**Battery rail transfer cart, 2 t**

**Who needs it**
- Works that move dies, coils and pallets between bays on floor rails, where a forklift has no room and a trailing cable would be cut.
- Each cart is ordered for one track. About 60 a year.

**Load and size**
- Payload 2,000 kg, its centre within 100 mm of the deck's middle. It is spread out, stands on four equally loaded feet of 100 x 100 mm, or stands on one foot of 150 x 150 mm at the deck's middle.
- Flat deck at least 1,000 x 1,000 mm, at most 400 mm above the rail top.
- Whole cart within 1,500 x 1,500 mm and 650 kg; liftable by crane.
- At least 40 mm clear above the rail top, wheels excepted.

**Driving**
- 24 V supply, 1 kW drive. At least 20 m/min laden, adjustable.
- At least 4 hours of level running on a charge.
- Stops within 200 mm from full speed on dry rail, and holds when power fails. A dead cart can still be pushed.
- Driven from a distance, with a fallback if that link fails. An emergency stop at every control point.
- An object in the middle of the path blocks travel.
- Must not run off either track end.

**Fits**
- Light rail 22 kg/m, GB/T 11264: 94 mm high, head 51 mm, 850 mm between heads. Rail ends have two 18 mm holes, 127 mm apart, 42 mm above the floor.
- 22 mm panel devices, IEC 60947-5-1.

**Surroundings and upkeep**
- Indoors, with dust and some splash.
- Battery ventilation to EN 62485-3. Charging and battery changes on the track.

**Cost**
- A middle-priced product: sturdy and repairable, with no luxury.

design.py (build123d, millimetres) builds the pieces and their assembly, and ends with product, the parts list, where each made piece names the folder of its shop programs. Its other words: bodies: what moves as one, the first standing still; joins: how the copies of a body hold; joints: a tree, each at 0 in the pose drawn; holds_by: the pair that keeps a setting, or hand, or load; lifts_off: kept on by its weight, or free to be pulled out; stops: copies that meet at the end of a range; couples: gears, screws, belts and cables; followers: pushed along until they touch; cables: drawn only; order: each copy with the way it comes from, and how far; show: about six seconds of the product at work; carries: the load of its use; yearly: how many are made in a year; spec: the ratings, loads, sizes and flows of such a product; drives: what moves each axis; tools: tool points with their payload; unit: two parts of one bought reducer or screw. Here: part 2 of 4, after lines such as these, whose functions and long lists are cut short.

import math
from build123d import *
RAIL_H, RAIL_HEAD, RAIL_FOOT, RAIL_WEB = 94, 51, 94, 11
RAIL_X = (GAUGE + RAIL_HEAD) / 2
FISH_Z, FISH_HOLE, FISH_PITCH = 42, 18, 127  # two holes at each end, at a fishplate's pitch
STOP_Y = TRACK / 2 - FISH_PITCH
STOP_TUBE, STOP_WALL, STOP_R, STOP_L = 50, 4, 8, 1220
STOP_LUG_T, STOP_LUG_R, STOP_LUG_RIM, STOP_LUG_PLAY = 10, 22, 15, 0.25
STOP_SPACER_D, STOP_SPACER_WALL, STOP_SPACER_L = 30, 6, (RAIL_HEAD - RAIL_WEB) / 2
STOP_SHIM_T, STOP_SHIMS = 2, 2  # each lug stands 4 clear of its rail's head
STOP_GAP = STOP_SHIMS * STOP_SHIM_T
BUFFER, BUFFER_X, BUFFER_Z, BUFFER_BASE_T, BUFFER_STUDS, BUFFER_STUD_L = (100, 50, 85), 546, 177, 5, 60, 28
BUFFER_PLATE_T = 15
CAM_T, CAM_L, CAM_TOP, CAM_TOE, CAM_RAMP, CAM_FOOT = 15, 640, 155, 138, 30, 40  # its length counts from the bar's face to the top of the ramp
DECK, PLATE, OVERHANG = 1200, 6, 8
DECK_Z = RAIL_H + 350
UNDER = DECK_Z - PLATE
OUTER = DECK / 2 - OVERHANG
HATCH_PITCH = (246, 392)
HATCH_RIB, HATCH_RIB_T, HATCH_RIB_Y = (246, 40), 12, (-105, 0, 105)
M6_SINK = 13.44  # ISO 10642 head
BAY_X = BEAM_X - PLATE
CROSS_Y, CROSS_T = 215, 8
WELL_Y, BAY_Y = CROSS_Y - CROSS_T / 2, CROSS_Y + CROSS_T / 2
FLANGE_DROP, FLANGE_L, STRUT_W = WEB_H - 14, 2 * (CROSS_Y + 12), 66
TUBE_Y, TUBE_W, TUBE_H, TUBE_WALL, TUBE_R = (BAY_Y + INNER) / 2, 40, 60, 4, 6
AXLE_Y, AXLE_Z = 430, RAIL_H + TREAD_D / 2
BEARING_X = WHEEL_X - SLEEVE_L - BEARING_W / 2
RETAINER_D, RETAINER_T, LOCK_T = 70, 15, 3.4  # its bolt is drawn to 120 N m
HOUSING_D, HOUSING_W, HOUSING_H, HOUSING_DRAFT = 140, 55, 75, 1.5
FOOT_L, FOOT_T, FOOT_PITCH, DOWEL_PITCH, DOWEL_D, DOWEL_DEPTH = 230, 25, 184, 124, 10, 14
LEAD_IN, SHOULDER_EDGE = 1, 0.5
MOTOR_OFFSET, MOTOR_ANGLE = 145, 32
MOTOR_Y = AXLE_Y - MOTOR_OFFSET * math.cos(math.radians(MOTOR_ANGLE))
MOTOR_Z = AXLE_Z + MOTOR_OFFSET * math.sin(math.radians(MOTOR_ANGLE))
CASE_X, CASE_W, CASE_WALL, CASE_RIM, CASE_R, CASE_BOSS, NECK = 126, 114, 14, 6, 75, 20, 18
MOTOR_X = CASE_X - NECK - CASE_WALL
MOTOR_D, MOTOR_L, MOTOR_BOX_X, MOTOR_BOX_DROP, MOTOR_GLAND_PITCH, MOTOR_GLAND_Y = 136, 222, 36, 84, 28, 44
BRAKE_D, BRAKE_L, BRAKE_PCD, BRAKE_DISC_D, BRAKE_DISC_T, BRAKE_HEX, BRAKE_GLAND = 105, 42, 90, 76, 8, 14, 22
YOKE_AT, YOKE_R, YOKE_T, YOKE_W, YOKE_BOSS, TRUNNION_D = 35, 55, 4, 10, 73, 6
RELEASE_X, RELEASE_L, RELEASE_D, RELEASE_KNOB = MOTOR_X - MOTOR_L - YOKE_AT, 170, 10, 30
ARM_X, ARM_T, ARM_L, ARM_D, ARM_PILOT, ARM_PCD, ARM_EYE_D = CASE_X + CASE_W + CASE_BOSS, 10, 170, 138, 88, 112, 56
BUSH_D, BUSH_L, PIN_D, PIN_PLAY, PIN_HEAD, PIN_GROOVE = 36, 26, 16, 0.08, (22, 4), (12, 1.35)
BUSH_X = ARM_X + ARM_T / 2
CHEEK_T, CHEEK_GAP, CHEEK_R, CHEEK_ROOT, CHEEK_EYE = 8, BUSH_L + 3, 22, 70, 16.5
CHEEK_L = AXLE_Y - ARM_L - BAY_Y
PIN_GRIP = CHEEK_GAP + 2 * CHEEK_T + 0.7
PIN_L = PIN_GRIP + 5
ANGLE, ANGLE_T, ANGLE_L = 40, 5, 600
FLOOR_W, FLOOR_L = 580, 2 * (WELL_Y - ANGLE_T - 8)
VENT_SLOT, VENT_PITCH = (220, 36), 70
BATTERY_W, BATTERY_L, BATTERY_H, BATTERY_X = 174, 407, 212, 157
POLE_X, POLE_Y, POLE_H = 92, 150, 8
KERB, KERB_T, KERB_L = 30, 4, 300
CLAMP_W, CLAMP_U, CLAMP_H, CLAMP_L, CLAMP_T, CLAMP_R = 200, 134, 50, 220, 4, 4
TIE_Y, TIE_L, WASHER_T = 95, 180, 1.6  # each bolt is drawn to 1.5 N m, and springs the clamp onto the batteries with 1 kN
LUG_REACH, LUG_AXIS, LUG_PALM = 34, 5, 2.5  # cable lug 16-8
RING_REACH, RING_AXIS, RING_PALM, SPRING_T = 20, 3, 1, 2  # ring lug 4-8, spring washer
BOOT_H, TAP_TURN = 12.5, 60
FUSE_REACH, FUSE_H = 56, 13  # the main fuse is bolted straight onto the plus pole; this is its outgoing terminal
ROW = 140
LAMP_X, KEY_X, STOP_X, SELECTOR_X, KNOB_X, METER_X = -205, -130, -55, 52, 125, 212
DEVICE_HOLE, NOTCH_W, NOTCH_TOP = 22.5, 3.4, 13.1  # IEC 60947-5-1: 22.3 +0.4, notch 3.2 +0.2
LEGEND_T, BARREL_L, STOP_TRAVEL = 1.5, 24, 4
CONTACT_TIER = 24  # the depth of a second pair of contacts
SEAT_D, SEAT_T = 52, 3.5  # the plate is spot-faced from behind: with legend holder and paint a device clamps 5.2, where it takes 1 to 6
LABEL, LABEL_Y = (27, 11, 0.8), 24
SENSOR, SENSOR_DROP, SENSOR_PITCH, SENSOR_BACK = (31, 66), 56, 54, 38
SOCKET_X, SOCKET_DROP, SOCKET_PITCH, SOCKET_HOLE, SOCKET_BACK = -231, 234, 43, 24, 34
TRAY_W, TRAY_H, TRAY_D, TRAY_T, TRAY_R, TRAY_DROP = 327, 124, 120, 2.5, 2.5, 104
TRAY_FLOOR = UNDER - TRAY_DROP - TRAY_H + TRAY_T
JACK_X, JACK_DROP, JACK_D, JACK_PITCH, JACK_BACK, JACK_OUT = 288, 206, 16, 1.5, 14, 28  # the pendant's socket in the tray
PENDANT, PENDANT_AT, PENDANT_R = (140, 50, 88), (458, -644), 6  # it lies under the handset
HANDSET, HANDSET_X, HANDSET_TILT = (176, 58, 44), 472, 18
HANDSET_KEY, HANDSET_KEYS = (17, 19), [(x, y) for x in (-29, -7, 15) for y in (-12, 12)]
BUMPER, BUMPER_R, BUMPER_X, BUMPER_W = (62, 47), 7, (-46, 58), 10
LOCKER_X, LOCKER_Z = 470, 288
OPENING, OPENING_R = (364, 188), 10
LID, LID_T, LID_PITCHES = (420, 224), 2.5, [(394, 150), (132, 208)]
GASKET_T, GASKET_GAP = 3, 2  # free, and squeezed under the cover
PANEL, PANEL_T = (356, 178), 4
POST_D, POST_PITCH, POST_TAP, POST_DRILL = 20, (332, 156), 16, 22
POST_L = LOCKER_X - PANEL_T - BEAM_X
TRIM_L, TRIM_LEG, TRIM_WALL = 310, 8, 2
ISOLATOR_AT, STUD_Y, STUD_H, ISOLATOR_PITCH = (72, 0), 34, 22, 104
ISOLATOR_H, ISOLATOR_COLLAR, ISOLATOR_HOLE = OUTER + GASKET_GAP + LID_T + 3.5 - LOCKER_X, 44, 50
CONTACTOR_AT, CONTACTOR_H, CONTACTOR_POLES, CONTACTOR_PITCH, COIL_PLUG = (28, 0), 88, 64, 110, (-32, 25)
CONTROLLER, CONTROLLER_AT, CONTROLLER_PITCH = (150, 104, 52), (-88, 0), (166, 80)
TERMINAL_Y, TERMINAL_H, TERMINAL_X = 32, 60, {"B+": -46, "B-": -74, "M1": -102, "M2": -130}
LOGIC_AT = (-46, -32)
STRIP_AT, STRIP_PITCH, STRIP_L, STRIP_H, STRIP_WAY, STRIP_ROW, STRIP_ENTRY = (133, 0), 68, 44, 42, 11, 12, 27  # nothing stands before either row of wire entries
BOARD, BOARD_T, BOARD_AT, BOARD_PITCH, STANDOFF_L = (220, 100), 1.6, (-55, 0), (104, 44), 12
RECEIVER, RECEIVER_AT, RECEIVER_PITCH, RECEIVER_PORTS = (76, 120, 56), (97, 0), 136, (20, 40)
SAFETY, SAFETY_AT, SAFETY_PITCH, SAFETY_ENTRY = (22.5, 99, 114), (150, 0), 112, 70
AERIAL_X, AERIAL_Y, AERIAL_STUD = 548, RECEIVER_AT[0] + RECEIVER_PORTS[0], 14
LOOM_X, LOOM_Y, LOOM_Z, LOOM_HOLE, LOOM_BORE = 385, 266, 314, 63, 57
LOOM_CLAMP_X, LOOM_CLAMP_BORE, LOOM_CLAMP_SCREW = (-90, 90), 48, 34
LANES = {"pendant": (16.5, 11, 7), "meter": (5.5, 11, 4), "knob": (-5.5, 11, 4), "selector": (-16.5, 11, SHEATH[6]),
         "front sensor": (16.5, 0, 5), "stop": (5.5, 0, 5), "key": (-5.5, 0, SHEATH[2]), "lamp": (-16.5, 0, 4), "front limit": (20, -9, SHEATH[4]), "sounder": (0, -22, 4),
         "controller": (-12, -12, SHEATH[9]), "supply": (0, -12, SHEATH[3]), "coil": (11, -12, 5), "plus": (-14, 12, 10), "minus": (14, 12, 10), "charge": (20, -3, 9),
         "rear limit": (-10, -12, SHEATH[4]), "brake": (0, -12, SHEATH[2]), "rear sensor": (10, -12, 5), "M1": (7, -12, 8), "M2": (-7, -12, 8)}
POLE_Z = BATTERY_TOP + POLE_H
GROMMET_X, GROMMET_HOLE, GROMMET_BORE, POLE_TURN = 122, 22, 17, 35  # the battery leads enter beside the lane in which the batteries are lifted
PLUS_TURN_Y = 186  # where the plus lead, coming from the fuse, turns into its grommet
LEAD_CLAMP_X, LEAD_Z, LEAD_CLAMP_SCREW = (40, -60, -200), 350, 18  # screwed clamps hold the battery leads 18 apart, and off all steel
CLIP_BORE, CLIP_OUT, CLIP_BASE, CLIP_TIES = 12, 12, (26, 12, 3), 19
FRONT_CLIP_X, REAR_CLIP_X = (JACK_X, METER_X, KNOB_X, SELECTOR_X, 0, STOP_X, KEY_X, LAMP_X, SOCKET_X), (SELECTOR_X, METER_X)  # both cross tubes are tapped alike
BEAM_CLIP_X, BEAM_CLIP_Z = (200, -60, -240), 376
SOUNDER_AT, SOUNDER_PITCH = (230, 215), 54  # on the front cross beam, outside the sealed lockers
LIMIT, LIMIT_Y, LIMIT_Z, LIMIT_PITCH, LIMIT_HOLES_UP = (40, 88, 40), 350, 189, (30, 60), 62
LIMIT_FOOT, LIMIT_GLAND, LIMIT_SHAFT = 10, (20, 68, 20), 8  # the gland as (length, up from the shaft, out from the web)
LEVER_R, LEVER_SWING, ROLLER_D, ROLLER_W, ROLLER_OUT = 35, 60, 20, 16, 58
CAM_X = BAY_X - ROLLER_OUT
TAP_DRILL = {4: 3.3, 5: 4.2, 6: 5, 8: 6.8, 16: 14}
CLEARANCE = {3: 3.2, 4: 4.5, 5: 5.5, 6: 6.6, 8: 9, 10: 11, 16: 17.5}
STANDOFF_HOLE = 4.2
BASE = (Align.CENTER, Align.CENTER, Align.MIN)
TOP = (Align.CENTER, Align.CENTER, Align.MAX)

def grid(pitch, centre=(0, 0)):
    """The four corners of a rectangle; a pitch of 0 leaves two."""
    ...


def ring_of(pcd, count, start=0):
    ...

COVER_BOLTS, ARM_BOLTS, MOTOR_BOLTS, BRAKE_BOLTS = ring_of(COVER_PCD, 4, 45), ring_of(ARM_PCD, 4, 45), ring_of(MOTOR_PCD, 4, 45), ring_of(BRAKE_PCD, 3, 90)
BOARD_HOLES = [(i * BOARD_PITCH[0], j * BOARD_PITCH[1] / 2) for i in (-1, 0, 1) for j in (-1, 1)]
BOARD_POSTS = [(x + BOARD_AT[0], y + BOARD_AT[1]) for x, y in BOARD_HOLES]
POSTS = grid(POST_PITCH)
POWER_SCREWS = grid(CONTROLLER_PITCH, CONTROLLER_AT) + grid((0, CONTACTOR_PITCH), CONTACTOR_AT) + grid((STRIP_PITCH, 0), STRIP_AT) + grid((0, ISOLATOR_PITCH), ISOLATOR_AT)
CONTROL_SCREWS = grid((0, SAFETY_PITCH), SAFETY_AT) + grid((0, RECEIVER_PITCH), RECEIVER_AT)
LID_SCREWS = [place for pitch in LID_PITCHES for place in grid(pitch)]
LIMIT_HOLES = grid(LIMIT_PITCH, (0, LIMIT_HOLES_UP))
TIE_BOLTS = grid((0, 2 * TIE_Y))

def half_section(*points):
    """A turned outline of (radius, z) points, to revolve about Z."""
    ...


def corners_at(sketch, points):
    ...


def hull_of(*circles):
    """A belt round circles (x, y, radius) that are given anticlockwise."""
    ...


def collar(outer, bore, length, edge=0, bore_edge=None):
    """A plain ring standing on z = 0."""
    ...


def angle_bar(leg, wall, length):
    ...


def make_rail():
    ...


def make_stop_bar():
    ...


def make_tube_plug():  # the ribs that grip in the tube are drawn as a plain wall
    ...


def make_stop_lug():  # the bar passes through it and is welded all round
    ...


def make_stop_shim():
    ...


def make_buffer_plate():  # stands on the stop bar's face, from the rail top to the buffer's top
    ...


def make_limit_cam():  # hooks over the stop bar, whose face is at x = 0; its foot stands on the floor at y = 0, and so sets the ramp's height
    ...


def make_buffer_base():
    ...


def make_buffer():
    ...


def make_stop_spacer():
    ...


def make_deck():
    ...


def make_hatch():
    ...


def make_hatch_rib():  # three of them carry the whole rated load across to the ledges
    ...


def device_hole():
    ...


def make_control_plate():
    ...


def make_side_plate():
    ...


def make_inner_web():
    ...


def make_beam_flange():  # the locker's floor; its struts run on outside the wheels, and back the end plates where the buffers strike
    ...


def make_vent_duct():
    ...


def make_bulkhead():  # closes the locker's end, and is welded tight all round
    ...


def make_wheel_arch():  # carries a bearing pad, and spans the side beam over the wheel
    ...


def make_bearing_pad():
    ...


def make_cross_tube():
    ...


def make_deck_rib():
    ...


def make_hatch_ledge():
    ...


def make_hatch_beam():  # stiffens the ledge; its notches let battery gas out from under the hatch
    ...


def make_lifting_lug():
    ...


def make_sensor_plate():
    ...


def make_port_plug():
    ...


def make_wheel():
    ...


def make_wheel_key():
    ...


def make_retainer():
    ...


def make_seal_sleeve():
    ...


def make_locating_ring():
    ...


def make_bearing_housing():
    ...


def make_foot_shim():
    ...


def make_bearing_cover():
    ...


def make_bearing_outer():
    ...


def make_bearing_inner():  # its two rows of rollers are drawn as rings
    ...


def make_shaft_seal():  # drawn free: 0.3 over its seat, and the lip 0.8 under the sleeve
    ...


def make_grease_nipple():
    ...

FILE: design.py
def make_brake_disc():
    with BuildPart() as disc:
        with BuildSketch():
            Circle(BRAKE_DISC_D / 2)
            RegularPolygon(BRAKE_HEX / 2 + 0.03, 6, major_radius=False, mode=Mode.SUBTRACT)
        extrude(amount=-BRAKE_DISC_T)
    return disc.part


def make_brake_magnet():  # armature plate, springs and coil, on three sleeves; drawn released
    air = BRAKE_DISC_T + 0.2
    with BuildPart() as magnet:
        r = BRAKE_D / 2
        revolve(half_section((14, -air), (r, -air), (r, -air - 7), (r - 3, -air - 7), (r - 3, -air - 8), (r, -air - 8), (r, 1 - BRAKE_L), (r - 1, -BRAKE_L), (14, -BRAKE_L)), Axis.Z)
        with Locations(*BRAKE_BOLTS):
            Cylinder(5, air, align=TOP)
            Hole(CLEARANCE[5] / 2)
        with Locations(Plane.XZ.offset(2 - r)):
            with Locations((0, -BRAKE_GLAND)):
                Cylinder(6, 12, align=TOP)
        with Locations(Plane.XZ.offset(r + 3), Plane.XZ.offset(-r - 3)), Locations((0, -YOKE_AT)):
            Cylinder(TRUNNION_D / 2, 8)
    return magnet.part


def make_release_yoke():  # swings on the magnet's trunnions; the two bolts by which it draws the armature plate off the disc are left out
    with BuildPart() as yoke:
        with BuildSketch():
            Circle(YOKE_R + YOKE_T)
            Circle(YOKE_R, mode=Mode.SUBTRACT)
            with Locations((-TRUNNION_D, 0)):
                Rectangle(2 * YOKE_BOSS, 2 * YOKE_BOSS, align=(Align.MIN, Align.CENTER), mode=Mode.INTERSECT)
        extrude(amount=YOKE_W / 2, both=True)
        with Locations(Plane.XZ):
            Hole(TRUNNION_D / 2 + 0.05)
        with Locations(Plane.YZ.offset(YOKE_BOSS)):
            Cylinder(7, YOKE_BOSS - YOKE_R - 1, align=TOP)
            Cylinder(8 / 2, 14, align=TOP, mode=Mode.SUBTRACT)
    return yoke.part


def make_release_lever():  # screws into the yoke through the far plate's hand hole
    with BuildPart() as lever:
        Cylinder(8 / 2, 12, align=TOP)
        Cylinder(RELEASE_D / 2, RELEASE_L, align=BASE)
        with Locations((0, 0, RELEASE_L)):
            Sphere(RELEASE_KNOB / 2)
    return lever.part


def make_torque_arm():
    with BuildPart() as arm:
        extrude(hull_of((0, 0, ARM_D / 2), (-ARM_L, 0, ARM_EYE_D / 2)), amount=ARM_T)
        Hole(ARM_PILOT / 2)
        with Locations(*ARM_BOLTS):
            Hole(CLEARANCE[10] / 2)
        with Locations((-ARM_L, 0)):
            Hole(BUSH_D / 2)
    return arm.part


def make_torque_bush():
    with BuildPart() as bush:
        Cylinder(BUSH_D / 2 + 0.04, BUSH_L - 6)
        chamfer(bush.edges().filter_by(GeomType.CIRCLE), 0.5)
        Cylinder(PIN_D / 2 + 3, BUSH_L)
        Hole(PIN_D / 2)
    return bush.part


def make_torque_cheek():
    with BuildPart() as cheek:
        with BuildSketch():
            add(hull_of((0, 0, CHEEK_R), (-CHEEK_L, 0, CHEEK_ROOT / 2)))
            Rectangle(2 * CHEEK_L, 2 * CHEEK_ROOT, mode=Mode.INTERSECT)
            Circle(CHEEK_EYE / 2, mode=Mode.SUBTRACT)
        extrude(amount=CHEEK_T)
    return cheek.part


def make_torque_pin():
    r, head, groove = (PIN_D - PIN_PLAY) / 2, PIN_HEAD[0] / 2, PIN_GROOVE[0] / 2
    with BuildPart() as pin:
        revolve(half_section((0, -PIN_HEAD[1]), (head, -PIN_HEAD[1]), (head, 0), (r, 0), (r, PIN_GRIP), (groove, PIN_GRIP), (groove, PIN_GRIP + PIN_GROOVE[1]),
                             (r, PIN_GRIP + PIN_GROOVE[1]), (r, PIN_L - LEAD_IN), (r - LEAD_IN, PIN_L), (0, PIN_L)), Axis.Z)
    return pin.part


# ================================================================ Battery well
def make_cradle_angle():
    return angle_bar(ANGLE, ANGLE_T, ANGLE_L)


def make_cradle_kerb():
    return angle_bar(KERB, KERB_T, KERB_L)


def make_cradle_floor():
    with BuildPart() as floor:
        with BuildSketch():
            Rectangle(FLOOR_W, FLOOR_L)
            with Locations(*grid((2 * BATTERY_X - VENT_PITCH / 2, 0))), GridLocations(VENT_PITCH, 0, 3, 1):
                SlotOverall(*VENT_SLOT, rotation=90, mode=Mode.SUBTRACT)
        extrude(amount=PLATE)
        with Locations(*TIE_BOLTS):
            Hole(8 / 2)  # M8
    return floor.part


def make_battery_clamp():  # a hat section: its brims lie on both batteries, and its well keeps them apart
    u, t = CLAMP_U / 2, CLAMP_T
    side = [(u, 0), (u, CLAMP_H), (CLAMP_W / 2, CLAMP_H), (CLAMP_W / 2, CLAMP_H + t), (u - t, CLAMP_H + t), (u - t, t)]
    with BuildPart() as clamp:
        with BuildSketch(Plane.XZ) as section:
            Polygon(*side, *[(-x, z) for x, z in side[::-1]], align=None)
            for (a, b), radius in (((1, 5), CLAMP_R), ((0, 4), CLAMP_R + t)):
                fillet(corners_at(section, [(s * side[k][0], side[k][1]) for k in (a, b) for s in (-1, 1)]), radius)
        extrude(amount=CLAMP_L / 2, both=True)
        with Locations(*TIE_BOLTS):
            Hole(CLEARANCE[8] / 2)
    return clamp.part


POLES = grid((0, 2 * POLE_Y), (BATTERY_X - POLE_X, 0))


def make_battery():
    with BuildPart() as battery:
        with BuildSketch():
            RectangleRounded(BATTERY_W - 2, BATTERY_L - 2, 5)
        extrude(amount=BATTERY_H)
        for z, height in ((0, 20), (BATTERY_H - 25, 25)):
            with BuildSketch(Plane.XY.offset(z)):
                RectangleRounded(BATTERY_W, BATTERY_L, 6)
            extrude(amount=height)
        with Locations(Plane.XY.offset(BATTERY_H)):
            with GridLocations(0, 62, 1, 6):
                Cylinder(10, 2, align=BASE)  # valve caps
            with Locations(*POLES):
                Cylinder(10, POLE_H, align=BASE)
            with Locations(*grid((0, BATTERY_L - 42), (-10, 0))):  # a sunk lifting handle at each end
                Box(100, 30, 22, align=TOP, mode=Mode.SUBTRACT)
                Box(100, 8, 8, align=TOP)
        with Locations(Plane.XY.offset(BATTERY_H + POLE_H)), Locations(*POLES):
            Cylinder(8 / 2, 14, align=TOP, mode=Mode.SUBTRACT)
    return battery.part


# ================================================================ Power wiring
def lug_palm():
    with BuildSketch() as palm:
        with Locations((4, 0)):
            SlotOverall(24, 16)
        Circle(4.2, mode=Mode.SUBTRACT)
    return palm.sketch


def make_main_fuse():  # its tongue lies on the pole like a lug; the link is changed with the tongue off the pole
    with BuildPart() as fuse:
        extrude(lug_palm(), amount=LUG_PALM)
        with Locations((13, 0)):
            Box(LUG_REACH - 13, 2 * LUG_AXIS - 0.2, 2 * LUG_AXIS - 1, align=(Align.MIN, Align.CENTER, Align.MIN))
        with BuildSketch(Plane.XY.offset(FUSE_H - 4)):
            with Locations((LUG_REACH, 0)):
                RectangleRounded(FUSE_REACH - LUG_REACH + 14, 26, 4, align=(Align.MIN, Align.CENTER))
        extrude(amount=-22)
        with Locations((FUSE_REACH, 0, FUSE_H)):
            Cylinder(10, 4, align=TOP)
            Cylinder(8 / 2, 14, align=TOP, mode=Mode.SUBTRACT)
    return fuse.part


def make_isolator():  # its neck reaches through the power locker's cover
    with BuildPart() as isolator:
        extrude(footplate((36, ISOLATOR_PITCH + 14), (0, ISOLATOR_PITCH)), amount=4)
        with Locations(*grid((0, 2 * STUD_Y))):
            Cylinder(10, STUD_H, align=BASE)
            with Locations((0, 0, STUD_H)):
                Cylinder(8 / 2, 14, align=TOP, mode=Mode.SUBTRACT)
        Cylinder(18, ISOLATOR_H, align=BASE)
        with Locations((0, 0, ISOLATOR_H)):
            Cylinder(ISOLATOR_COLLAR / 2, 16, align=TOP)
            Cylinder(6.05, 20, align=TOP, mode=Mode.SUBTRACT)
        with Locations((0, 0, ISOLATOR_H - 20)):
            Cylinder(9.05, 4.1, mode=Mode.SUBTRACT)
    return isolator.part


def make_isolator_handle():  # z = 0 on the neck's face
    with BuildPart() as handle:
        revolve(half_section((0, -22), (9, -22), (9, -18), (6, -18), (6, 0.1), (20, 0.1), (20, 4), (0, 4)), Axis.Z)
        with BuildSketch(Plane.XY.offset(4)):
            SlotOverall(40, 10, rotation=90)
        extrude(amount=18)
        with Locations(Plane.YZ), Locations((0, 13)):
            Hole(4)  # for a padlock
    return handle.part


def make_precharge_resistor():  # bridges the contactor's poles
    with BuildPart() as resistor:
        with BuildSketch():
            Rectangle(3, CONTACTOR_POLES)
            with Locations(*grid((0, CONTACTOR_POLES))):
                Circle(7)
                Circle(4.2, mode=Mode.SUBTRACT)
        extrude(amount=RING_PALM)
        Box(9, 22, 9, align=BASE)
    return resistor.part


def make_cable_lug():
    with BuildPart() as lug:
        extrude(lug_palm(), amount=LUG_PALM)
        with BuildSketch(Plane.YZ.offset(13)):
            with Locations((0, LUG_AXIS)):
                Circle(LUG_AXIS - 0.1)
        extrude(amount=LUG_REACH - 13)
    return lug.part


def make_ring_lug():
    with BuildPart() as lug:
        with BuildSketch():
            with Locations((2.5, 0)):
                SlotOverall(19, 14)
            Circle(4.2, mode=Mode.SUBTRACT)
        extrude(amount=RING_PALM)
        with BuildSketch(Plane.YZ.offset(9.5)):
            with Locations((0, RING_AXIS)):
                Circle(RING_AXIS - 0.2)
        extrude(amount=RING_REACH - 9.5)
    return lug.part


def terminal_boot(outlet=None):
    """Covers bolt and lug, and grips the bolt's head. With an outlet, it also covers a ring terminal that leaves at that angle."""
    across, head = HEXAGONS[8][:2]
    sideways, stack = [] if outlet is None else [Rot(0, 0, outlet)], LUG_PALM + SPRING_T + RING_PALM * (outlet is not None)
    with BuildPart() as boot:
        with BuildSketch():
            with Locations((4, 0)):
                SlotOverall(29, 21)
            Rectangle(LUG_REACH, 14, align=(Align.MIN, Align.CENTER))
            for turn in sideways:
                with Locations(turn):
                    Rectangle(RING_REACH, 10, align=(Align.MIN, Align.CENTER))
                    with Locations((2.5, 0)):
                        SlotOverall(24, 19)
        extrude(amount=BOOT_H)
        with BuildSketch():
            with Locations((4, 0)):
                SlotOverall(25, 17)
            for turn in sideways:
                with Locations(turn * Pos(2.5, 0)):
                    SlotOverall(20, 15)
        extrude(amount=stack + 0.5, mode=Mode.SUBTRACT)
        with Locations((12, 0)):
            Box(LUG_REACH, 2 * LUG_AXIS + 0.4, 2 * LUG_AXIS + 0.4, align=(Align.MIN, Align.CENTER, Align.MIN), mode=Mode.SUBTRACT)
        for turn in sideways:
            with Locations(turn * Pos(9, 0)):
                Box(RING_REACH, 2 * RING_AXIS, LUG_PALM + 2 * RING_AXIS, align=(Align.MIN, Align.CENTER, Align.MIN), mode=Mode.SUBTRACT)
        add(hexagon(across - 0.4, stack + head), mode=Mode.SUBTRACT)
    return boot.part


def make_terminal_boot():
    return terminal_boot()


def make_through_boot():
    return terminal_boot(180)


def make_charge_tap_boot():
    return terminal_boot(-TAP_TURN)


def make_control_tap_boot():
    return terminal_boot(TAP_TURN)


def grommet(hole, plate, bore):
    r = hole / 2
    with BuildPart() as ring:
        revolve(half_section((bore / 2, -3), (r, -3), (r + 2, -1), (r + 2, 0), (r, 0), (r, plate), (r + 3, plate), (r + 3, plate + 2), (bore / 2, plate + 2)), Axis.Z)
    return ring.part


def make_beam_grommet():
    return grommet(GROMMET_HOLE, CROSS_T, GROMMET_BORE)


def make_loom_grommet():  # the largest plug passes it
    return grommet(LOOM_HOLE, PLATE, LOOM_BORE)


def make_isolator_seal():  # drawn free, 1.2 under the isolator's collar
    return grommet(ISOLATOR_HOLE, LID_T, ISOLATOR_COLLAR - 1.2)


def entry_seal(*leads):
    """Shuts a bulkhead's hole, and grips each lead in a bore of its own; the slits that let plugged leads in are left out"""
    with BuildPart() as seal:
        add(grommet(LOOM_HOLE, PLATE, 0))
        for outward, up, d in (LANES[name] for name in leads):
            with Locations((outward, up)):
                Hole(d / 2)
    return seal.part


def make_brake_entry():
    return entry_seal("rear limit", "brake", "rear sensor")


def make_motor_entry():
    return entry_seal("M1", "M2")


def make_control_entry():
    return entry_seal("pendant", "meter", "knob", "selector", "front sensor", "stop", "key", "lamp", "front limit", "sounder", "controller", "supply", "coil")


def make_power_entry():
    return entry_seal("plus", "minus", "charge", "controller", "supply", "coil")


def make_edge_trim():  # pushed onto a mounting plate's edge, which lies along x at y = 0
    with BuildPart() as trim:
        with BuildSketch(Plane.YZ) as section:
            with Locations((TRIM_WALL, 0)):
                Rectangle(TRIM_LEG + TRIM_WALL, PANEL_T + 2 * TRIM_WALL, align=(Align.MAX, Align.CENTER))
            fillet(section.vertices().group_by(Axis.X)[-1], TRIM_WALL)
            Rectangle(TRIM_LEG, PANEL_T - 0.2, align=(Align.MAX, Align.CENTER), mode=Mode.SUBTRACT)
        extrude(amount=TRIM_L / 2, both=True)
    return trim.part


def make_cable_clip():  # a saddle that is screwed on between its two ties
    with BuildPart() as clip:
        Box(*CLIP_BASE, align=BASE)
        Hole(CLEARANCE[4] / 2)
        for x, _ in grid((CLIP_TIES, 0)):
            with BuildSketch(Plane.YZ.offset(x)):
                Rectangle(CLIP_BORE - 4, CLIP_OUT, align=(Align.CENTER, Align.MIN))
                with Locations((0, CLIP_OUT)):
                    Circle(CLIP_BORE / 2 + 1.5)
                    Circle(CLIP_BORE / 2, mode=Mode.SUBTRACT)
            extrude(amount=2, both=True)
    return clip.part


def stand_off_clamp(screw, loops):
    """Stands on a cross beam with its screw below it; loops are (distance from the beam, bore)."""
    with BuildPart() as clamp:
        with BuildSketch():
            with Locations((0, -screw / 2)):
                SlotCenterToCenter(screw, 16, rotation=90)
            with Locations((0, -screw)):
                Circle(CLEARANCE[4] / 2, mode=Mode.SUBTRACT)
        extrude(amount=4)
        with BuildSketch(Plane.YZ):
            Rectangle(8, loops[-1][0], align=(Align.CENTER, Align.MIN))
            for out, bore in loops:
                with Locations((0, out)):
                    Circle(bore / 2 + 2)
                    Circle(bore / 2, mode=Mode.SUBTRACT)
        extrude(amount=6, both=True)
    return clamp.part


def make_loom_clamp():
    return stand_off_clamp(LOOM_CLAMP_SCREW, [(LOOM_Y - BAY_Y, LOOM_CLAMP_BORE)])


def make_lead_clamp():
    return stand_off_clamp(LEAD_CLAMP_SCREW, [(LOOM_Y - BAY_Y + outward, d) for outward, _, d in (LANES["plus"], LANES["minus"])])


# ================================================================ Lockers
def make_hanger_post():
    with BuildPart() as post:
        Cylinder(POST_D / 2, POST_L, align=BASE)
        Cylinder(8 / 2, POST_TAP, align=BASE, mode=Mode.SUBTRACT)  # M8
        Cylinder(TAP_DRILL[8] / 2, POST_DRILL, align=BASE, mode=Mode.SUBTRACT)
    return post.part


def mounting_plate(taps):
    with BuildPart() as plate:
        with BuildSketch():
            RectangleRounded(*PANEL, OPENING_R)
        extrude(amount=PANEL_T)
        with Locations(*POSTS):
            Hole(CLEARANCE[8] / 2)
        with Locations(*taps):
            Hole(4 / 2)  # M4
    return plate.part


def make_electrical_plate():
    return mounting_plate(POWER_SCREWS)


def make_board_plate():
    with BuildPart() as plate:
        add(mounting_plate(CONTROL_SCREWS))
        with Locations(*BOARD_POSTS):
            Hole(STANDOFF_HOLE / 2)
    return plate.part


def locker_cover(thickness):
    with BuildPart() as cover:
        with BuildSketch():
            RectangleRounded(*LID, OPENING_R)
        extrude(amount=thickness)
        with Locations(*LID_SCREWS):
            Hole(CLEARANCE[5] / 2)
    return cover.part


def make_power_cover():  # no vents: the controller's 40 W at most go into its plate and the side beam's steel
    with BuildPart() as cover:
        add(locker_cover(LID_T))
        with Locations(ISOLATOR_AT):
            Hole(ISOLATOR_HOLE / 2)
    return cover.part


def make_control_cover():
    return locker_cover(LID_T)


def make_cover_gasket():  # drawn free
    with BuildPart() as gasket:
        add(locker_cover(GASKET_T))
        with BuildSketch():
            RectangleRounded(*OPENING, OPENING_R)
        extrude(amount=GASKET_T, mode=Mode.SUBTRACT)
    return gasket.part


def make_relay_board():
    with BuildPart() as board:
        with BuildSketch():
            Rectangle(*BOARD)
            with Locations(*BOARD_HOLES):
                Circle(CLEARANCE[3] / 2, mode=Mode.SUBTRACT)
        extrude(amount=BOARD_T)
    return board.part


def footplate(size, pitch):
    """The flange by which a bought unit is screwed down."""
    with BuildSketch() as foot:
        RectangleRounded(*size, 4)
        with Locations(*grid(pitch)):
            Circle(CLEARANCE[4] / 2, mode=Mode.SUBTRACT)
    return foot.sketch


TERMINALS = [(x - CONTROLLER_AT[0], TERMINAL_Y - CONTROLLER_AT[1]) for x in TERMINAL_X.values()]


def make_controller():
    with BuildPart() as controller:
        extrude(footplate((CONTROLLER_PITCH[0] + 14, CONTROLLER[1]), CONTROLLER_PITCH), amount=4)
        with BuildSketch():
            RectangleRounded(*CONTROLLER[:2], 8)
        extrude(amount=CONTROLLER[2])
        fillet(controller.edges().group_by(Axis.Z)[-1], 4)
        with Locations((LOGIC_AT[0] - CONTROLLER_AT[0], LOGIC_AT[1] - CONTROLLER_AT[1])):
            Box(36, 14, TERMINAL_H, align=BASE)
        with Locations(*TERMINALS):
            Cylinder(10, TERMINAL_H, align=BASE)
            with Locations((0, 0, TERMINAL_H)):
                Cylinder(8 / 2, 14, align=TOP, mode=Mode.SUBTRACT)
    return controller.part


def make_contactor():
    with BuildPart() as contactor:
        extrude(footplate((44, CONTACTOR_PITCH + 14), (0, CONTACTOR_PITCH)), amount=4)
        Cylinder(24, 50, align=BASE)
        with Locations((0, *COIL_PLUG)):
            Box(18, 16, 10, align=(Align.CENTER, Align.MIN, Align.CENTER))  # plug for coil and mirror contact
        with BuildSketch(Plane.XY.offset(50)):
            RectangleRounded(44, CONTACTOR_POLES + 26, 6)
        extrude(amount=CONTACTOR_H - 56)
        with Locations(Plane.XY.offset(CONTACTOR_H)), Locations(*grid((0, CONTACTOR_POLES))):
            Cylinder(10, 6, align=TOP)
            Cylinder(8 / 2, 14, align=TOP, mode=Mode.SUBTRACT)
    return contactor.part


def make_receiver():
    with BuildPart() as receiver:
        extrude(footplate((36, RECEIVER_PITCH + 14), (0, RECEIVER_PITCH)), amount=4)
        with BuildSketch():
            RectangleRounded(*RECEIVER[:2], 8)
        extrude(amount=RECEIVER[2])
        fillet(receiver.edges().group_by(Axis.Z)[-1], 5)
        with Locations((*RECEIVER_PORTS, RECEIVER[2])):
            Cylinder(4, 8, align=BASE)  # aerial socket
        with Locations((0, -RECEIVER_PORTS[1], RECEIVER[2])):
            Cylinder(8, 8, align=BASE)  # gland
    return receiver.part


def make_safety_relay():
    with BuildPart() as relay:
        extrude(footplate((14, SAFETY_PITCH + 12), (0, SAFETY_PITCH)), amount=4)
        with BuildSketch(Plane.YZ):
            Rectangle(SAFETY[1], SAFETY_ENTRY + 14, align=(Align.CENTER, Align.MIN))
            Rectangle(SAFETY[1] - 40, SAFETY[2], align=(Align.CENTER, Align.MIN))
        extrude(amount=SAFETY[0] / 2, both=True)
        with Locations(Plane.XY.offset(SAFETY_ENTRY + 14)), GridLocations(5, SAFETY[1] - 16, 4, 2):
            Cylinder(1.75, 4, align=TOP, mode=Mode.SUBTRACT)  # terminal screws
    return relay.part


def make_aerial():  # under the locker's floor, outside the steel
    with BuildPart() as aerial:
        revolve(half_section((0, AERIAL_STUD), (3, AERIAL_STUD), (3, 0), (22, 0), (21, -10), (16, -14), (0, -14)), Axis.Z)
    return aerial.part


def make_sounder():
    with BuildPart() as sounder:
        extrude(footplate((14, SOUNDER_PITCH + 12), (0, SOUNDER_PITCH)), amount=4)
        Cylinder(21, 28, align=BASE)
        with Locations((0, 0, 28)):
            Cylinder(4, 6, align=TOP, mode=Mode.SUBTRACT)
    return sounder.part


def make_terminal_strip():
    with BuildPart() as strip:
        extrude(footplate((STRIP_PITCH + 14, 35), (STRIP_PITCH, 0)), amount=4)
        with GridLocations(STRIP_WAY, 0, 5, 1):
            Box(STRIP_WAY - 0.5, STRIP_L, STRIP_H, align=BASE)
            with Locations(*[(0, y, STRIP_H) for y in (-STRIP_ROW, STRIP_ROW)]):
                Cylinder(3, 5, align=TOP, mode=Mode.SUBTRACT)  # clamping screws
            with Locations(*[(0, y, STRIP_ENTRY) for y in (-STRIP_L / 2, STRIP_L / 2)]):
                Cylinder(2, 20, rotation=(90, 0, 0), mode=Mode.SUBTRACT)  # wire entries
    return strip.part


# ================================================================ Panel devices: z = 0 on the panel's face, +z toward the operator
def make_legend_plate():
    with BuildPart() as legend:
        with BuildSketch():
            Circle(16.5)
            Rectangle(33, 32, align=(Align.CENTER, Align.MIN))
            add(device_hole(), mode=Mode.SUBTRACT)
        extrude(amount=LEGEND_T)
        with Locations((0, LABEL_Y, 2 * LEGEND_T)):
            Box(33, 16, LEGEND_T, align=TOP)
            Box(*LABEL, align=TOP, mode=Mode.SUBTRACT)
    return legend.part


def make_legend_label():
    with BuildPart() as label:
        Box(*LABEL, align=TOP)
    return label.part


def device_head(bezel, bore):
    """A bezel of (radius, z) points on an M22 barrel, with the nib that sits in the panel's notch."""
    with BuildPart() as head:
        revolve(half_section((bore, -BARREL_L), (11, -BARREL_L), (11, 0), *bezel, (bore, bezel[-1][1])), Axis.Z)
        with Locations((0, 11.7, 0)):
            Box(NOTCH_W - 0.5, 2.2, LEGEND_T + SEAT_T - 1, align=TOP)
    return head.part


def make_lamp_body():
    with BuildPart() as lamp:
        add(device_head([(14.5, 0), (14.5, 6)], 0))
        Cylinder(9.5, 48, align=TOP)
    return lamp.part


def make_lamp_lens():
    with BuildPart() as lens:
        Cylinder(13.5, 9, align=BASE)
        fillet(lens.edges().sort_by(Axis.Z)[-1], 4)
    return lens.part


def ring_nut(outer, thread, length):
    with BuildPart() as nut:
        Cylinder(outer / 2, length, align=TOP)
        Hole(thread / 2)
        with PolarLocations(outer / 2 + 1, 8):
            Hole(2.5)
    return nut.part


def make_lamp_nut():
    return ring_nut(30, 22, 8)


def make_switch_bezel():
    return device_head([(14.5, 0), (14.5, 7), (13, 9)], 8.05)

def make_key_barrel():
    return device_head([(14.5, 0), (14.5, 6), (13, 8), (11, 8), (11, 13), (10, 14)], 8.05)


def stem(top):
    """The moving stem in a barrel, with the collar that keeps it in."""
    return [(0, top), (8, top), (8, -BARREL_L), (9.5, -BARREL_L), (9.5, -BARREL_L - 2), (0, -BARREL_L - 2)]


def make_stop_button():
    skirt = 9 + STOP_TRAVEL
    with BuildPart() as button:
        revolve(half_section((0, skirt), (13, skirt), (13, 20), (20, 22), (20, 29), (17, 32), (9, 33.5), (0, 34)), Axis.Z)
        revolve(half_section(*stem(skirt)), Axis.Z)
    return button.part


def make_selector_knob():
    with BuildPart() as knob:
        revolve(half_section(*stem(9.1)), Axis.Z)
        with Locations((0, 0, 9.1)):
            Cylinder(12, 5, align=BASE)
        with BuildSketch(Plane.XY.offset(14)):
            with Locations((-2, 0)):
                SlotOverall(28, 7)
        extrude(amount=13)
    return knob.part


KEY_EYE, KEY_RING_R, KEY_ANGLE = 32, 12, 50


def make_key():  # in its lock cylinder
    with BuildPart() as key:
        revolve(half_section(*stem(14.1)), Axis.Z)
        with Locations((0, 0, 14.1)):
            Cylinder(9, 1, align=BASE)
        with BuildSketch(Plane.XZ):
            with Locations((0, 28)):
                RectangleRounded(22, 18, 7)
            with Locations((0, 17)):
                Rectangle(8, 6)
            with Locations((0, KEY_EYE)):
                Circle(2.2, mode=Mode.SUBTRACT)
        extrude(amount=1, both=True)
    return key.part


def make_key_ring():
    with BuildPart() as ring:
        Torus(KEY_RING_R, 0.7)
    return ring.part


def make_spare_key():  # hangs from the middle of its eye
    with BuildPart() as key:
        with BuildSketch(Plane.ZY):
            with Locations((0, -4)):
                RectangleRounded(22, 18, 7)
            Polygon((4, -10), (-4, -10), (-4, -19), (-2, -22), (-4, -25), (-2, -29), (-4, -32), (0, -40), (4, -37), align=None)
            Circle(2.2, mode=Mode.SUBTRACT)
        extrude(amount=1, both=True)
    return key.part


def make_contact_block():
    with BuildPart() as block:
        Cylinder(15, 10, align=TOP)
        with BuildSketch(Plane.XY.offset(-10)):
            RectangleRounded(30, 40, 3)
        extrude(amount=-38)
        Cylinder(11, 26, align=TOP, mode=Mode.SUBTRACT)
    return block.part


def make_selector_block():  # one tier changes the feed over between handset and pendant, the other the start circuit
    with BuildPart() as block:
        add(make_contact_block())
        extrude(block.faces().sort_by(Axis.Z)[0], amount=CONTACT_TIER)
    return block.part


def make_speed_pot():  # z = 0 on the panel's back
    with BuildPart() as pot:
        revolve(half_section((0, -18), (12, -18), (12, 0), (5, 0), (5, 12), (3.03, 12), (3.03, -4), (5, -4), (5, -8), (0, -8)), Axis.Z)
        with Locations((0, 13, -12)):
            Box(16, 10, 6)
    return pot.part


def make_pot_spindle():
    with BuildPart() as spindle:
        revolve(half_section((0, -7.95), (4.9, -7.95), (4.9, -4.05), (3, -4.05), (3, 22), (0, 22)), Axis.Z)
        with Locations((0, 3, 22)):
            Box(6, 3, 9, align=TOP, mode=Mode.SUBTRACT)
    return spindle.part


def make_speed_knob():
    with BuildPart() as knob:
        revolve(half_section((9.8, 0), (11, 0), (11, 7), (10, 9), (9.5, 17), (8.5, 18), (0, 18), (0, 6.5), (9.8, 6.5)), Axis.Z)
        with BuildSketch(Plane.XY.offset(15)):
            Circle(3)
            with Locations((0, 3)):
                Rectangle(6, 3, mode=Mode.SUBTRACT)
        extrude(amount=-8.5, mode=Mode.SUBTRACT)
    return knob.part


def make_charge_meter():
    with BuildPart() as meter:
        revolve(half_section((0, -46), (26, -46), (26, 0), (31.5, 0), (31.5, 2), (28, 6), (24, 6), (23, 4), (0, 4)), Axis.Z)
        with Locations((0, 3, 4)), GridLocations(2.8, 0, 10, 1):
            Box(2, 5, 0.6, align=TOP, mode=Mode.SUBTRACT)  # ten bars of charge
        with Locations((0, -10, 4)):
            Box(20, 7, 0.6, align=TOP, mode=Mode.SUBTRACT)  # hour counter
    return meter.part


def make_meter_nut():
    return ring_nut(64, 52, 10)


def make_range_sensor():
    with BuildPart() as sensor:
        with BuildSketch(Plane.XY.offset(-4)):
            RectangleRounded(*SENSOR, 2)
        extrude(amount=4 - SENSOR_BACK)
        extrude(Pos(0, 0, -2 * PLATE) * footplate((SENSOR_PITCH + 12, 20), (SENSOR_PITCH, 0)), amount=-3)
        with BuildSketch(Plane.XY.offset(-4)):
            RectangleRounded(SENSOR[0] - 5, SENSOR[1] - 8, 4)
        extrude(amount=-1, mode=Mode.SUBTRACT)
        for y, r in ((15, 9), (-11, 11.5)):  # sender and receiver
            with Locations((0, y, -5)):
                Cylinder(r, 3, align=TOP, mode=Mode.SUBTRACT)
            with Locations((0, y, -8)):
                Cone(r - 1, r / 3, 2.5, align=BASE)
    return sensor.part


def make_limit_switch():  # z = 0 on the inner web, the origin on its shaft
    width, height, depth = LIMIT
    with BuildPart() as switch:
        with Locations((0, LIMIT_HOLES_UP)):
            Box(width, height - 12, depth, align=BASE)
        with BuildSketch(Plane.XY.offset(3)):
            RectangleRounded(width - 8, 30, 6)  # head
            Rectangle(width - 8, LIMIT_HOLES_UP, align=(Align.CENTER, Align.MIN))
        extrude(amount=depth - 3)
        with Locations(Plane.XY.offset(depth)):
            Cylinder(LIMIT_SHAFT / 2 + 0.03, 20, align=TOP, mode=Mode.SUBTRACT)
            with Locations((0, 0, -20)):
                Cylinder(LIMIT_SHAFT / 2 + 2.03, 4.1, mode=Mode.SUBTRACT)
            with Locations(*LIMIT_HOLES):
                Box(12, 18, depth - LIMIT_FOOT, align=TOP, mode=Mode.SUBTRACT)
                Hole(CLEARANCE[5] / 2)
        with Locations(Plane.YZ.offset(-width / 2)), Locations(LIMIT_GLAND[1:]):
            Cylinder(10, LIMIT_GLAND[0], align=TOP)
    return switch.part


def make_limit_lever():  # hangs plumb, sprung to the middle inside the switch; its roller is drawn fast on it
    depth, r = LIMIT[2], LIMIT_SHAFT / 2
    with BuildPart() as lever:
        revolve(half_section((0, depth - 22), (r + 2, depth - 22), (r + 2, depth - 18), (r, depth - 18), (r, depth + 1), (0, depth + 1)), Axis.Z)
        extrude(Pos(0, 0, depth + 1) * hull_of((0, 0, 9), (0, -LEVER_R, 6)), amount=ROLLER_OUT - ROLLER_W / 2 - depth - 2)
        with Locations((0, -LEVER_R, ROLLER_OUT)):
            Cylinder(3, ROLLER_W + 3)
            Cylinder(ROLLER_D / 2, ROLLER_W)
    return lever.part


def make_charge_socket():  # z = 0 on the socket plate's face
    with BuildPart() as socket:
        with BuildSketch():
            add(hull_of((SOCKET_PITCH / 2, 0, 5.5), (0, 0, 17)))
            add(hull_of((-SOCKET_PITCH / 2, 0, 5.5), (0, 0, 17)))
            with Locations(*grid((SOCKET_PITCH, 0))):
                Circle(CLEARANCE[4] / 2, mode=Mode.SUBTRACT)
        extrude(amount=3)
        revolve(half_section((0, PLATE - SOCKET_BACK), (SOCKET_HOLE / 2 - 0.2, PLATE - SOCKET_BACK), (SOCKET_HOLE / 2 - 0.2, 0), (14, 0), (14, 14), (11, 14), (11, 4),
                             (9.5, 4), (9.5, 13), (0, 13)), Axis.Z)
        with Locations(Plane.XY.offset(13)), Locations(*ring_of(11, 3, 90)):
            Cylinder(1.75, 10, align=TOP, mode=Mode.SUBTRACT)  # the live contacts are sunk sleeves
    return socket.part


# ================================================================ In the tray
def make_pendant_socket():  # z = 0 on the control plate's face
    with BuildPart() as socket:
        add(hexagon(19, 3))
        revolve(half_section((0, -JACK_BACK), (8, -JACK_BACK), (8, 11), (6, 11), (6, 3), (0, 3)), Axis.Z)
    return socket.part


def make_pendant_plug():  # its coupling ring is drawn with it
    with BuildPart() as plug:
        revolve(half_section((0, 3), (6, 3), (6, 11), (8, 11), (8, 4), (9.5, 4), (9.5, 15), (7.5, 16), (6, JACK_OUT), (0, JACK_OUT)), Axis.Z)
    return plug.part


def make_pendant():  # lying on its side, buttons toward -y
    with BuildPart() as pendant:
        Box(*PENDANT, align=BASE)
        fillet(pendant.edges(), PENDANT_R)
        with Locations(Plane.XZ.offset(PENDANT[1] / 2)), Locations((0, PENDANT[2] / 2)), GridLocations(32, 0, 4, 1):
            Cylinder(13, 7, align=BASE)
        with Locations(Plane.YZ.offset(PENDANT[0] / 2)), Locations((0, PENDANT[2] / 2)):
            Cone(12, 7, 18, align=BASE)
    return pendant.part


def make_handset():
    length, width, height = HANDSET
    with BuildPart() as handset:
        with BuildSketch() as outline:
            Rectangle(length, width)
            fillet(outline.vertices().group_by(Axis.X)[0], 22)
            fillet(outline.vertices().group_by(Axis.X)[-1], 12)
        extrude(amount=height)
        fillet(handset.edges().filter_by(Plane.XY), 5)
        with BuildSketch(Plane.XY.offset(height - 8)):  # guard round the start and stop buttons
            with Locations((30 - length / 2, 0)):
                RectangleRounded(60, width, 22)
                RectangleRounded(53, width - 7, 19, mode=Mode.SUBTRACT)
            with Locations((16 - length / 2, 0)):
                Rectangle(30, width, align=(Align.MAX, Align.CENTER), mode=Mode.INTERSECT)
        extrude(amount=20)
        with BuildSketch(Plane.YZ):
            with Locations((0, height / 2)):
                Rectangle(width + 2, height + 2)
                RectangleRounded(width - 4, height - 4, 4, mode=Mode.SUBTRACT)
        waist = extrude(amount=BUMPER_W / 2, both=True, mode=Mode.PRIVATE)
        with Locations(*[(x, 0) for x in BUMPER_X]):
            add(waist, mode=Mode.SUBTRACT)
    return handset.part


def make_handset_bumper():
    _, width, height = HANDSET
    with BuildPart() as bumper:
        with BuildSketch(Plane.YZ):
            RectangleRounded(*BUMPER, BUMPER_R, align=(Align.CENTER, Align.MIN))
            with Locations((0, height / 2)):
                RectangleRounded(width - 4, height - 4, 4, mode=Mode.SUBTRACT)
        extrude(amount=BUMPER_W / 2, both=True)
    return bumper.part


def make_handset_key_rim():
    with BuildPart() as rim:
        with BuildSketch():
            RectangleRounded(HANDSET_KEY[0] + 3, HANDSET_KEY[1] + 3, 4.5)
            RectangleRounded(*HANDSET_KEY, 3, mode=Mode.SUBTRACT)
        extrude(amount=2.5)
    return rim.part


def make_handset_key():
    with BuildPart() as key:
        with BuildSketch():
            RectangleRounded(*HANDSET_KEY, 3)
        extrude(amount=4)
        chamfer(key.edges().group_by(Axis.Z)[-1], 1)
    return key.part


def round_button(diameter, height):
    with BuildPart() as button:
        Cylinder(diameter / 2, height, align=BASE)
        fillet(button.edges().sort_by(Axis.Z)[-1], 2)
    return button.part


def make_handset_start():
    return round_button(17, 7)


def make_handset_stop():
    return round_button(25, 10)


def make_handset_lock():  # the turn key on the tail's end, with the wrist strap's eye
    with BuildPart() as lock:
        add(round_button(17, 22))
        with Locations((0, 17, 17)):
            Torus(8, 2.5, rotation=(0, 90, 0))
    return lock.part


def make_handset_eye():  # a ring-shaped boss on each corner of the tail
    return collar(17, 9, 4, 1)


# ================================================================ Standard fasteners
def hexagon(across, height):
    with BuildPart() as head:
        with BuildSketch():
            RegularPolygon(across / 2, 6, major_radius=False)
        extrude(amount=height)
    return head.part


HEXAGONS = {6: (10, 4, 5.2), 8: (13, 5.3, 6.8), 10: (16, 6.4, 5), 16: (24, 10, 14.8)}  # across flats, bolt head, nut
CAP_HEADS = {5: (8.5, 4), 10: (16, 8)}  # diameter, key
PAN_HEADS = {3: (5.6, 2.4), 4: (8, 3.1), 5: (9.5, 3.7)}  # diameter, height


def hex_bolt(d, length):  # ISO 4017
    with BuildPart() as bolt:
        add(hexagon(*HEXAGONS[d][:2]))
        Cylinder(d / 2, length, align=TOP)
    return bolt.part


def hex_nut(d):  # ISO 4032; M10 is the thin ISO 4035
    with BuildPart() as nut:
        add(hexagon(HEXAGONS[d][0], HEXAGONS[d][2]))
        Hole(d / 2)
    return nut.part


def make_lock_nut():  # ISO 7040 M8
    with BuildPart() as nut:
        add(hex_nut(8))
        Cylinder(6, 9.2, align=BASE)
        Hole(8 / 2)
    return nut.part


def cap_screw(d, length):  # ISO 4762
    with BuildPart() as screw:
        Cylinder(CAP_HEADS[d][0] / 2, d, align=BASE)
        Cylinder(d / 2, length, align=TOP)
        with Locations((0, 0, d / 2)):
            add(hexagon(CAP_HEADS[d][1], d), mode=Mode.SUBTRACT)
    return screw.part


def pan_screw(d, length):  # ISO 7045
    across, height = PAN_HEADS[d]
    with BuildPart() as screw:
        Cylinder(across / 2, height, align=BASE)
        fillet(screw.edges().sort_by(Axis.Z)[-1], height / 2)
        Cylinder(d / 2, length, align=TOP)
        with Locations((0, 0, height)), PolarLocations(0, 2, angular_range=180):
            Box(d, d / 5, height / 2, align=TOP, mode=Mode.SUBTRACT)
    return screw.part


def make_hatch_screw():  # ISO 10642 M6 x 16
    with BuildPart() as screw:
        revolve(half_section((0, -16), (3, -16), (3, 3 - M6_SINK / 2), (M6_SINK / 2, 0), (0, 0)), Axis.Z)
        with Locations((0, 0, -2.6)):
            add(hexagon(4, 3), mode=Mode.SUBTRACT)
    return screw.part


def make_dowel():  # ISO 2338
    with BuildPart() as dowel:
        Cylinder(DOWEL_D / 2, 30, align=BASE)
        chamfer(dowel.edges().filter_by(GeomType.CIRCLE), LEAD_IN)
    return dowel.part


def make_pin_clip():  # DIN 6799
    with BuildPart() as clip:
        with BuildSketch():
            Circle(11.5)
            Circle(PIN_GROOVE[0] / 2, mode=Mode.SUBTRACT)
            Rectangle(12, 10, align=(Align.MIN, Align.CENTER), mode=Mode.SUBTRACT)
        extrude(amount=1.3)
    return clip.part


# ================================================================ Places
HALF_TURN, KEY_UP, FLIP = Rot(0, 0, 180), Rot(0, 0, 90), Rot(180, 0, 0)


def both(place):
    """A place, and its twin half a turn about the cart's upright axis."""
    return [place, HALF_TURN * place]


def across(x, y, z, thickness):
    """A plate standing across the rails, its middle plane at y."""
    return Pos(x, y + thickness / 2, z) * Plane.XZ.location


def along(x, y, z):
    """Local z points to the right, local y up."""
    return Pos(x, y, z) * Plane.YZ.location


def corners(y, place):
    """A place on the right side, at the four corners: far right, far left, near right, near left."""
    return [Pos(0, end, 0) * side for end in (y, -y) for side in both(place)]


def at_wheels(x):
    """Local z points outward along the axle."""
    return corners(AXLE_Y, along(x, 0, AXLE_Z))


def panel(x, drop, out=0):
    """On the control plate; local z points at the operator."""
    return Pos(x, -OUTER - out, UNDER - drop) * Plane.XZ.location


def spread(places, points, z=0):
    return [place * Pos(x, y, z) for place in places for x, y in points]


HOUSINGS = at_wheels(BEARING_X)
COVERS = at_wheels(BEARING_X + HOUSING_W / 2)
FEET = [place * Pos(0, HOUSING_H - FOOT_T, 0) * Rot(90, 0, 0) for place in HOUSINGS]
CASE = along(CASE_X, AXLE_Y, AXLE_Z) * Rot(0, 0, 180 - MOTOR_ANGLE)
MOTOR = along(MOTOR_X, MOTOR_Y, MOTOR_Z)
BRAKE = MOTOR * Pos(0, 0, -MOTOR_L)
ARM = along(ARM_X, AXLE_Y, AXLE_Z)
PIN = along(BUSH_X - CHEEK_GAP / 2 - CHEEK_T, AXLE_Y - ARM_L, AXLE_Z)
STOP_LUGS = corners(STOP_Y, along(RAIL_X + RAIL_HEAD / 2 + STOP_GAP, 0, 0))
STOP_BOLTS = spread(STOP_LUGS, grid((FISH_PITCH, 0), (0, FISH_Z)))
STOP_FACES = both(Pos(0, STOP_Y - STOP_TUBE / 2, BUFFER_Z) * Plane.XZ.location)
BUFFERS = spread(STOP_FACES, grid((2 * BUFFER_X, 0)), BUFFER_PLATE_T)
YOKE = BRAKE * Pos(0, 0, -YOKE_AT)
# Local z points out of the locker, or out of the front and the rear cross beam
CONTROL_PANEL, POWER_PANEL = both(along(LOCKER_X, 0, LOCKER_Z))
CONTROL_LID, POWER_LID = both(along(OUTER + GASKET_GAP, 0, LOCKER_Z))
FRONT_BEAM, REAR_BEAM = both(Pos(0, -BAY_Y, 0) * Plane.XZ.location)
LIMITS = both(Pos(BAY_X, -LIMIT_Y, LIMIT_Z) * HALF_TURN * Plane.YZ.location)  # front, rear
CLIPS = [*[Pos(x, -TUBE_Y, UNDER - TUBE_H) * KEY_UP * FLIP for x in FRONT_CLIP_X], *[Pos(x, TUBE_Y, UNDER - TUBE_H) * FLIP for x in REAR_CLIP_X],
         *[REAR_BEAM * Pos(-x, BEAM_CLIP_Z) for x in BEAM_CLIP_X]]
ENTRIES = corners(CROSS_Y, across(LOOM_X, 0, LOOM_Z, PLATE))
ISOLATOR_FACE = POWER_PANEL * Pos(*ISOLATOR_AT, ISOLATOR_H)
LOCKER_FLOOR = UNDER - FLANGE_DROP
SOCKET = panel(SOCKET_X, SOCKET_DROP, -PLATE)
KEY_RING = panel(KEY_X, ROW + KEY_RING_R + 0.2, LEGEND_T + KEY_EYE)
# The handset lies on the pendant's edge, and its bumpers lean on the tray's front
LEAN = math.radians(HANDSET_TILT)
HANDSET_Y = TRAY_T - OUTER - TRAY_D + BUMPER_R + (BUMPER[0] / 2 - BUMPER_R) * math.cos(LEAN) + (BUMPER[1] - BUMPER_R) * math.sin(LEAN)
HANDSET_Z = TRAY_FLOOR + PENDANT[2] - PENDANT_R + PENDANT_R / math.cos(LEAN) - (PENDANT_AT[1] - PENDANT[1] / 2 + PENDANT_R - HANDSET_Y) * math.tan(LEAN)
HANDSET_BASE = Pos(HANDSET_X, HANDSET_Y, HANDSET_Z) * Rot(HANDSET_TILT, 0, 0)
HANDSET_TOP = HANDSET_BASE * Pos(0, 0, HANDSET[2])


def stud(centre, y, z):
    """A terminal on the power plate, its lug pointing up or down away from the unit's middle."""
    return POWER_PANEL * Pos(centre[0], centre[1] + y, z) * Rot(0, 0, math.copysign(90, y))


# Each M8 power terminal, turned the way its lug points
FUSE_X = FUSE_REACH - POLE_X
POWER = {
    "battery minus": Pos(POLE_X, -POLE_Y, POLE_Z) * Rot(0, 0, POLE_TURN - 90), "right rear pole": Pos(POLE_X, POLE_Y, POLE_Z) * HALF_TURN,
    "battery plus": Pos(-POLE_X, -POLE_Y, POLE_Z), "left rear pole": Pos(-POLE_X, POLE_Y, POLE_Z),
    "fuse out": Pos(FUSE_X, -POLE_Y, POLE_Z + FUSE_H) * Rot(0, 0, math.degrees(math.atan2(POLE_Y - PLUS_TURN_Y, -GROMMET_X - FUSE_X))),
    **{name: stud((x, 0), TERMINAL_Y, TERMINAL_H) for name, x in TERMINAL_X.items()},
    "contactor in": stud(CONTACTOR_AT, -CONTACTOR_POLES / 2, CONTACTOR_H), "contactor out": stud(CONTACTOR_AT, CONTACTOR_POLES / 2, CONTACTOR_H),
    "isolator in": stud(ISOLATOR_AT, STUD_Y, STUD_H), "isolator out": stud(ISOLATOR_AT, -STUD_Y, STUD_H),
}
# A ring terminal lies on five of the lugs, and leaves at this angle: three taps, and the precharge resistor's two
RINGS = {"isolator in": -TAP_TURN, "isolator out": TAP_TURN, "B-": 180, "contactor in": 180, "contactor out": 180}
PALMS = {name: place * Pos(0, 0, LUG_PALM + RING_PALM * (name in RINGS)) for name, place in POWER.items()}
TAPS = {name: POWER[name] * Pos(0, 0, LUG_PALM) * Rot(0, 0, RINGS[name]) for name in ("isolator in", "isolator out", "B-")}
BOOTED = [name for name in POWER if name not in RINGS]

if __name__ == "__main__":
    rail, stop_bar, stop_lug, stop_spacer = make_rail(), make_stop_bar(), make_stop_lug(), make_stop_spacer()
    side_plate, inner_web, beam_flange, bulkhead, wheel_arch = make_side_plate(), make_inner_web(), make_beam_flange(), make_bulkhead(), make_wheel_arch()
    bearing_pad, cross_tube, deck_rib, hatch_ledge, lifting_lug = make_bearing_pad(), make_cross_tube(), make_deck_rib(), make_hatch_ledge(), make_lifting_lug()
    sensor_plate, port_plug, cheek, post, hatch_screw = make_sensor_plate(), make_port_plug(), make_torque_cheek(), make_hanger_post(), make_hatch_screw()
    wheel, wheel_key, retainer, sleeve, locating_ring = make_wheel(), make_wheel_key(), make_retainer(), make_seal_sleeve(), make_locating_ring()
    housing, cover, outer_ring, inner_ring, seal = make_bearing_housing(), make_bearing_cover(), make_bearing_outer(), make_bearing_inner(), make_shaft_seal()
    nipple, dowel, cradle_angle, kerb, battery = make_grease_nipple(), make_dowel(), make_cradle_angle(), make_cradle_kerb(), make_battery()
    loom_clamp, cable_lug, beam_grommet, loom_grommet, cable_clip = make_loom_clamp(), make_cable_lug(), make_beam_grommet(), make_loom_grommet(), make_cable_clip()
    buffer_plate, buffer_base, buffer, stop_shim, limit_cam = make_buffer_plate(), make_buffer_base(), make_buffer(), make_stop_shim(), make_limit_cam()
    limit_switch, limit_lever, lead_clamp, edge_trim, gasket = make_limit_switch(), make_limit_lever(), make_lead_clamp(), make_edge_trim(), make_cover_gasket()
    through_boot, key_rim, handset_eye = make_through_boot(), make_handset_key_rim(), make_handset_eye()
    legend, bezel, contact_block, sensor = make_legend_plate(), make_switch_bezel(), make_contact_block(), make_range_sensor()
    bumper, handset_key, label, tube_plug, hatch_beam = make_handset_bumper(), make_handset_key(), make_legend_label(), make_tube_plug(), make_hatch_beam()
    bolt_16x70, bolt_16x50, bolt_16x45, bolt_8x20, bolt_8x16 = hex_bolt(16, 70), hex_bolt(16, 50), hex_bolt(16, 45), hex_bolt(8, 20), hex_bolt(8, 16)
    cap_10x25, cap_5x50, cap_5x16 = cap_screw(10, 25), cap_screw(5, 50), cap_screw(5, 16)
    pan_5x12, pan_4x10, pan_4x8, pan_3x8 = pan_screw(5, 12), pan_screw(4, 10), pan_screw(4, 8), pan_screw(3, 8)
    nut_16, tie_bolt, lock_nut, washer_8, spring_washer = hex_nut(16), hex_bolt(8, TIE_L), make_lock_nut(), collar(16, 8.4, WASHER_T), collar(14.8, 8.2, SPRING_T)
    ring_lug, boot, hatch_rib, vent_duct, shim = make_ring_lug(), make_terminal_boot(), make_hatch_rib(), make_vent_duct(), make_foot_shim()
    standoff, lock_washer = collar(STANDOFF_HOLE, 3, STANDOFF_L), collar(25.4, 17, LOCK_T)

    assembly = Compound(children=[
        *[Pos(x, 0, 0) * rail for x in (RAIL_X, -RAIL_X)],  # Rail
        *[Pos(0, y, RAIL_H + STOP_TUBE / 2) * stop_bar for y in (STOP_Y, -STOP_Y)],  # Stop bar
        *[place * tube_plug for place in corners(STOP_Y, along(STOP_L / 2, 0, RAIL_H + STOP_TUBE / 2))],  # Tube plug
        *[place * Pos(0, RAIL_H, 0) * stop_lug for place in STOP_LUGS],  # Stop lug
        *[place * Pos(0, FISH_Z, k * STOP_SHIM_T - STOP_GAP) * stop_shim for k in range(STOP_SHIMS) for place in STOP_LUGS],  # Stop shim
        *[place * Pos(0, 0, -STOP_GAP - STOP_SPACER_L) * stop_spacer for place in STOP_BOLTS],  # Stop spacer
        *[place * Pos(0, 0, STOP_LUG_T) * bolt_16x70 for place in STOP_BOLTS],  # Stop bolt
        *[place * Pos(0, 0, -STOP_GAP - STOP_SPACER_L - RAIL_WEB) * FLIP * nut_16 for place in STOP_BOLTS],  # Stop nut
        *[place * Pos(0, 0, -BUFFER_PLATE_T) * buffer_plate for place in BUFFERS],  # Buffer plate
        *[place * buffer_base for place in BUFFERS],  # Buffer base
        *[place * Pos(0, 0, BUFFER_BASE_T) * buffer for place in BUFFERS],  # Buffer
        *[place * FLIP * lock_nut for place in spread(BUFFERS, grid((BUFFER_STUDS, 0)), -BUFFER_PLATE_T)],  # Buffer nut
        *[place * limit_cam for place in both(along(CAM_X - CAM_T / 2, STOP_TUBE / 2 - STOP_Y, 0))[::-1]],  # Limit cam

        Pos(0, 0, UNDER) * make_deck(),  # Deck-1
        Pos(0, 0, UNDER) * make_hatch(),  # Hatch-1
        *[across(0, y, UNDER, HATCH_RIB_T) * hatch_rib for y in HATCH_RIB_Y],  # Hatch rib
        *[Pos(x, y, DECK_Z) * hatch_screw for x, y in grid(HATCH_PITCH)],  # Hatch screw
        panel(0, 0, -PLATE) * make_control_plate(),  # Control plate-1
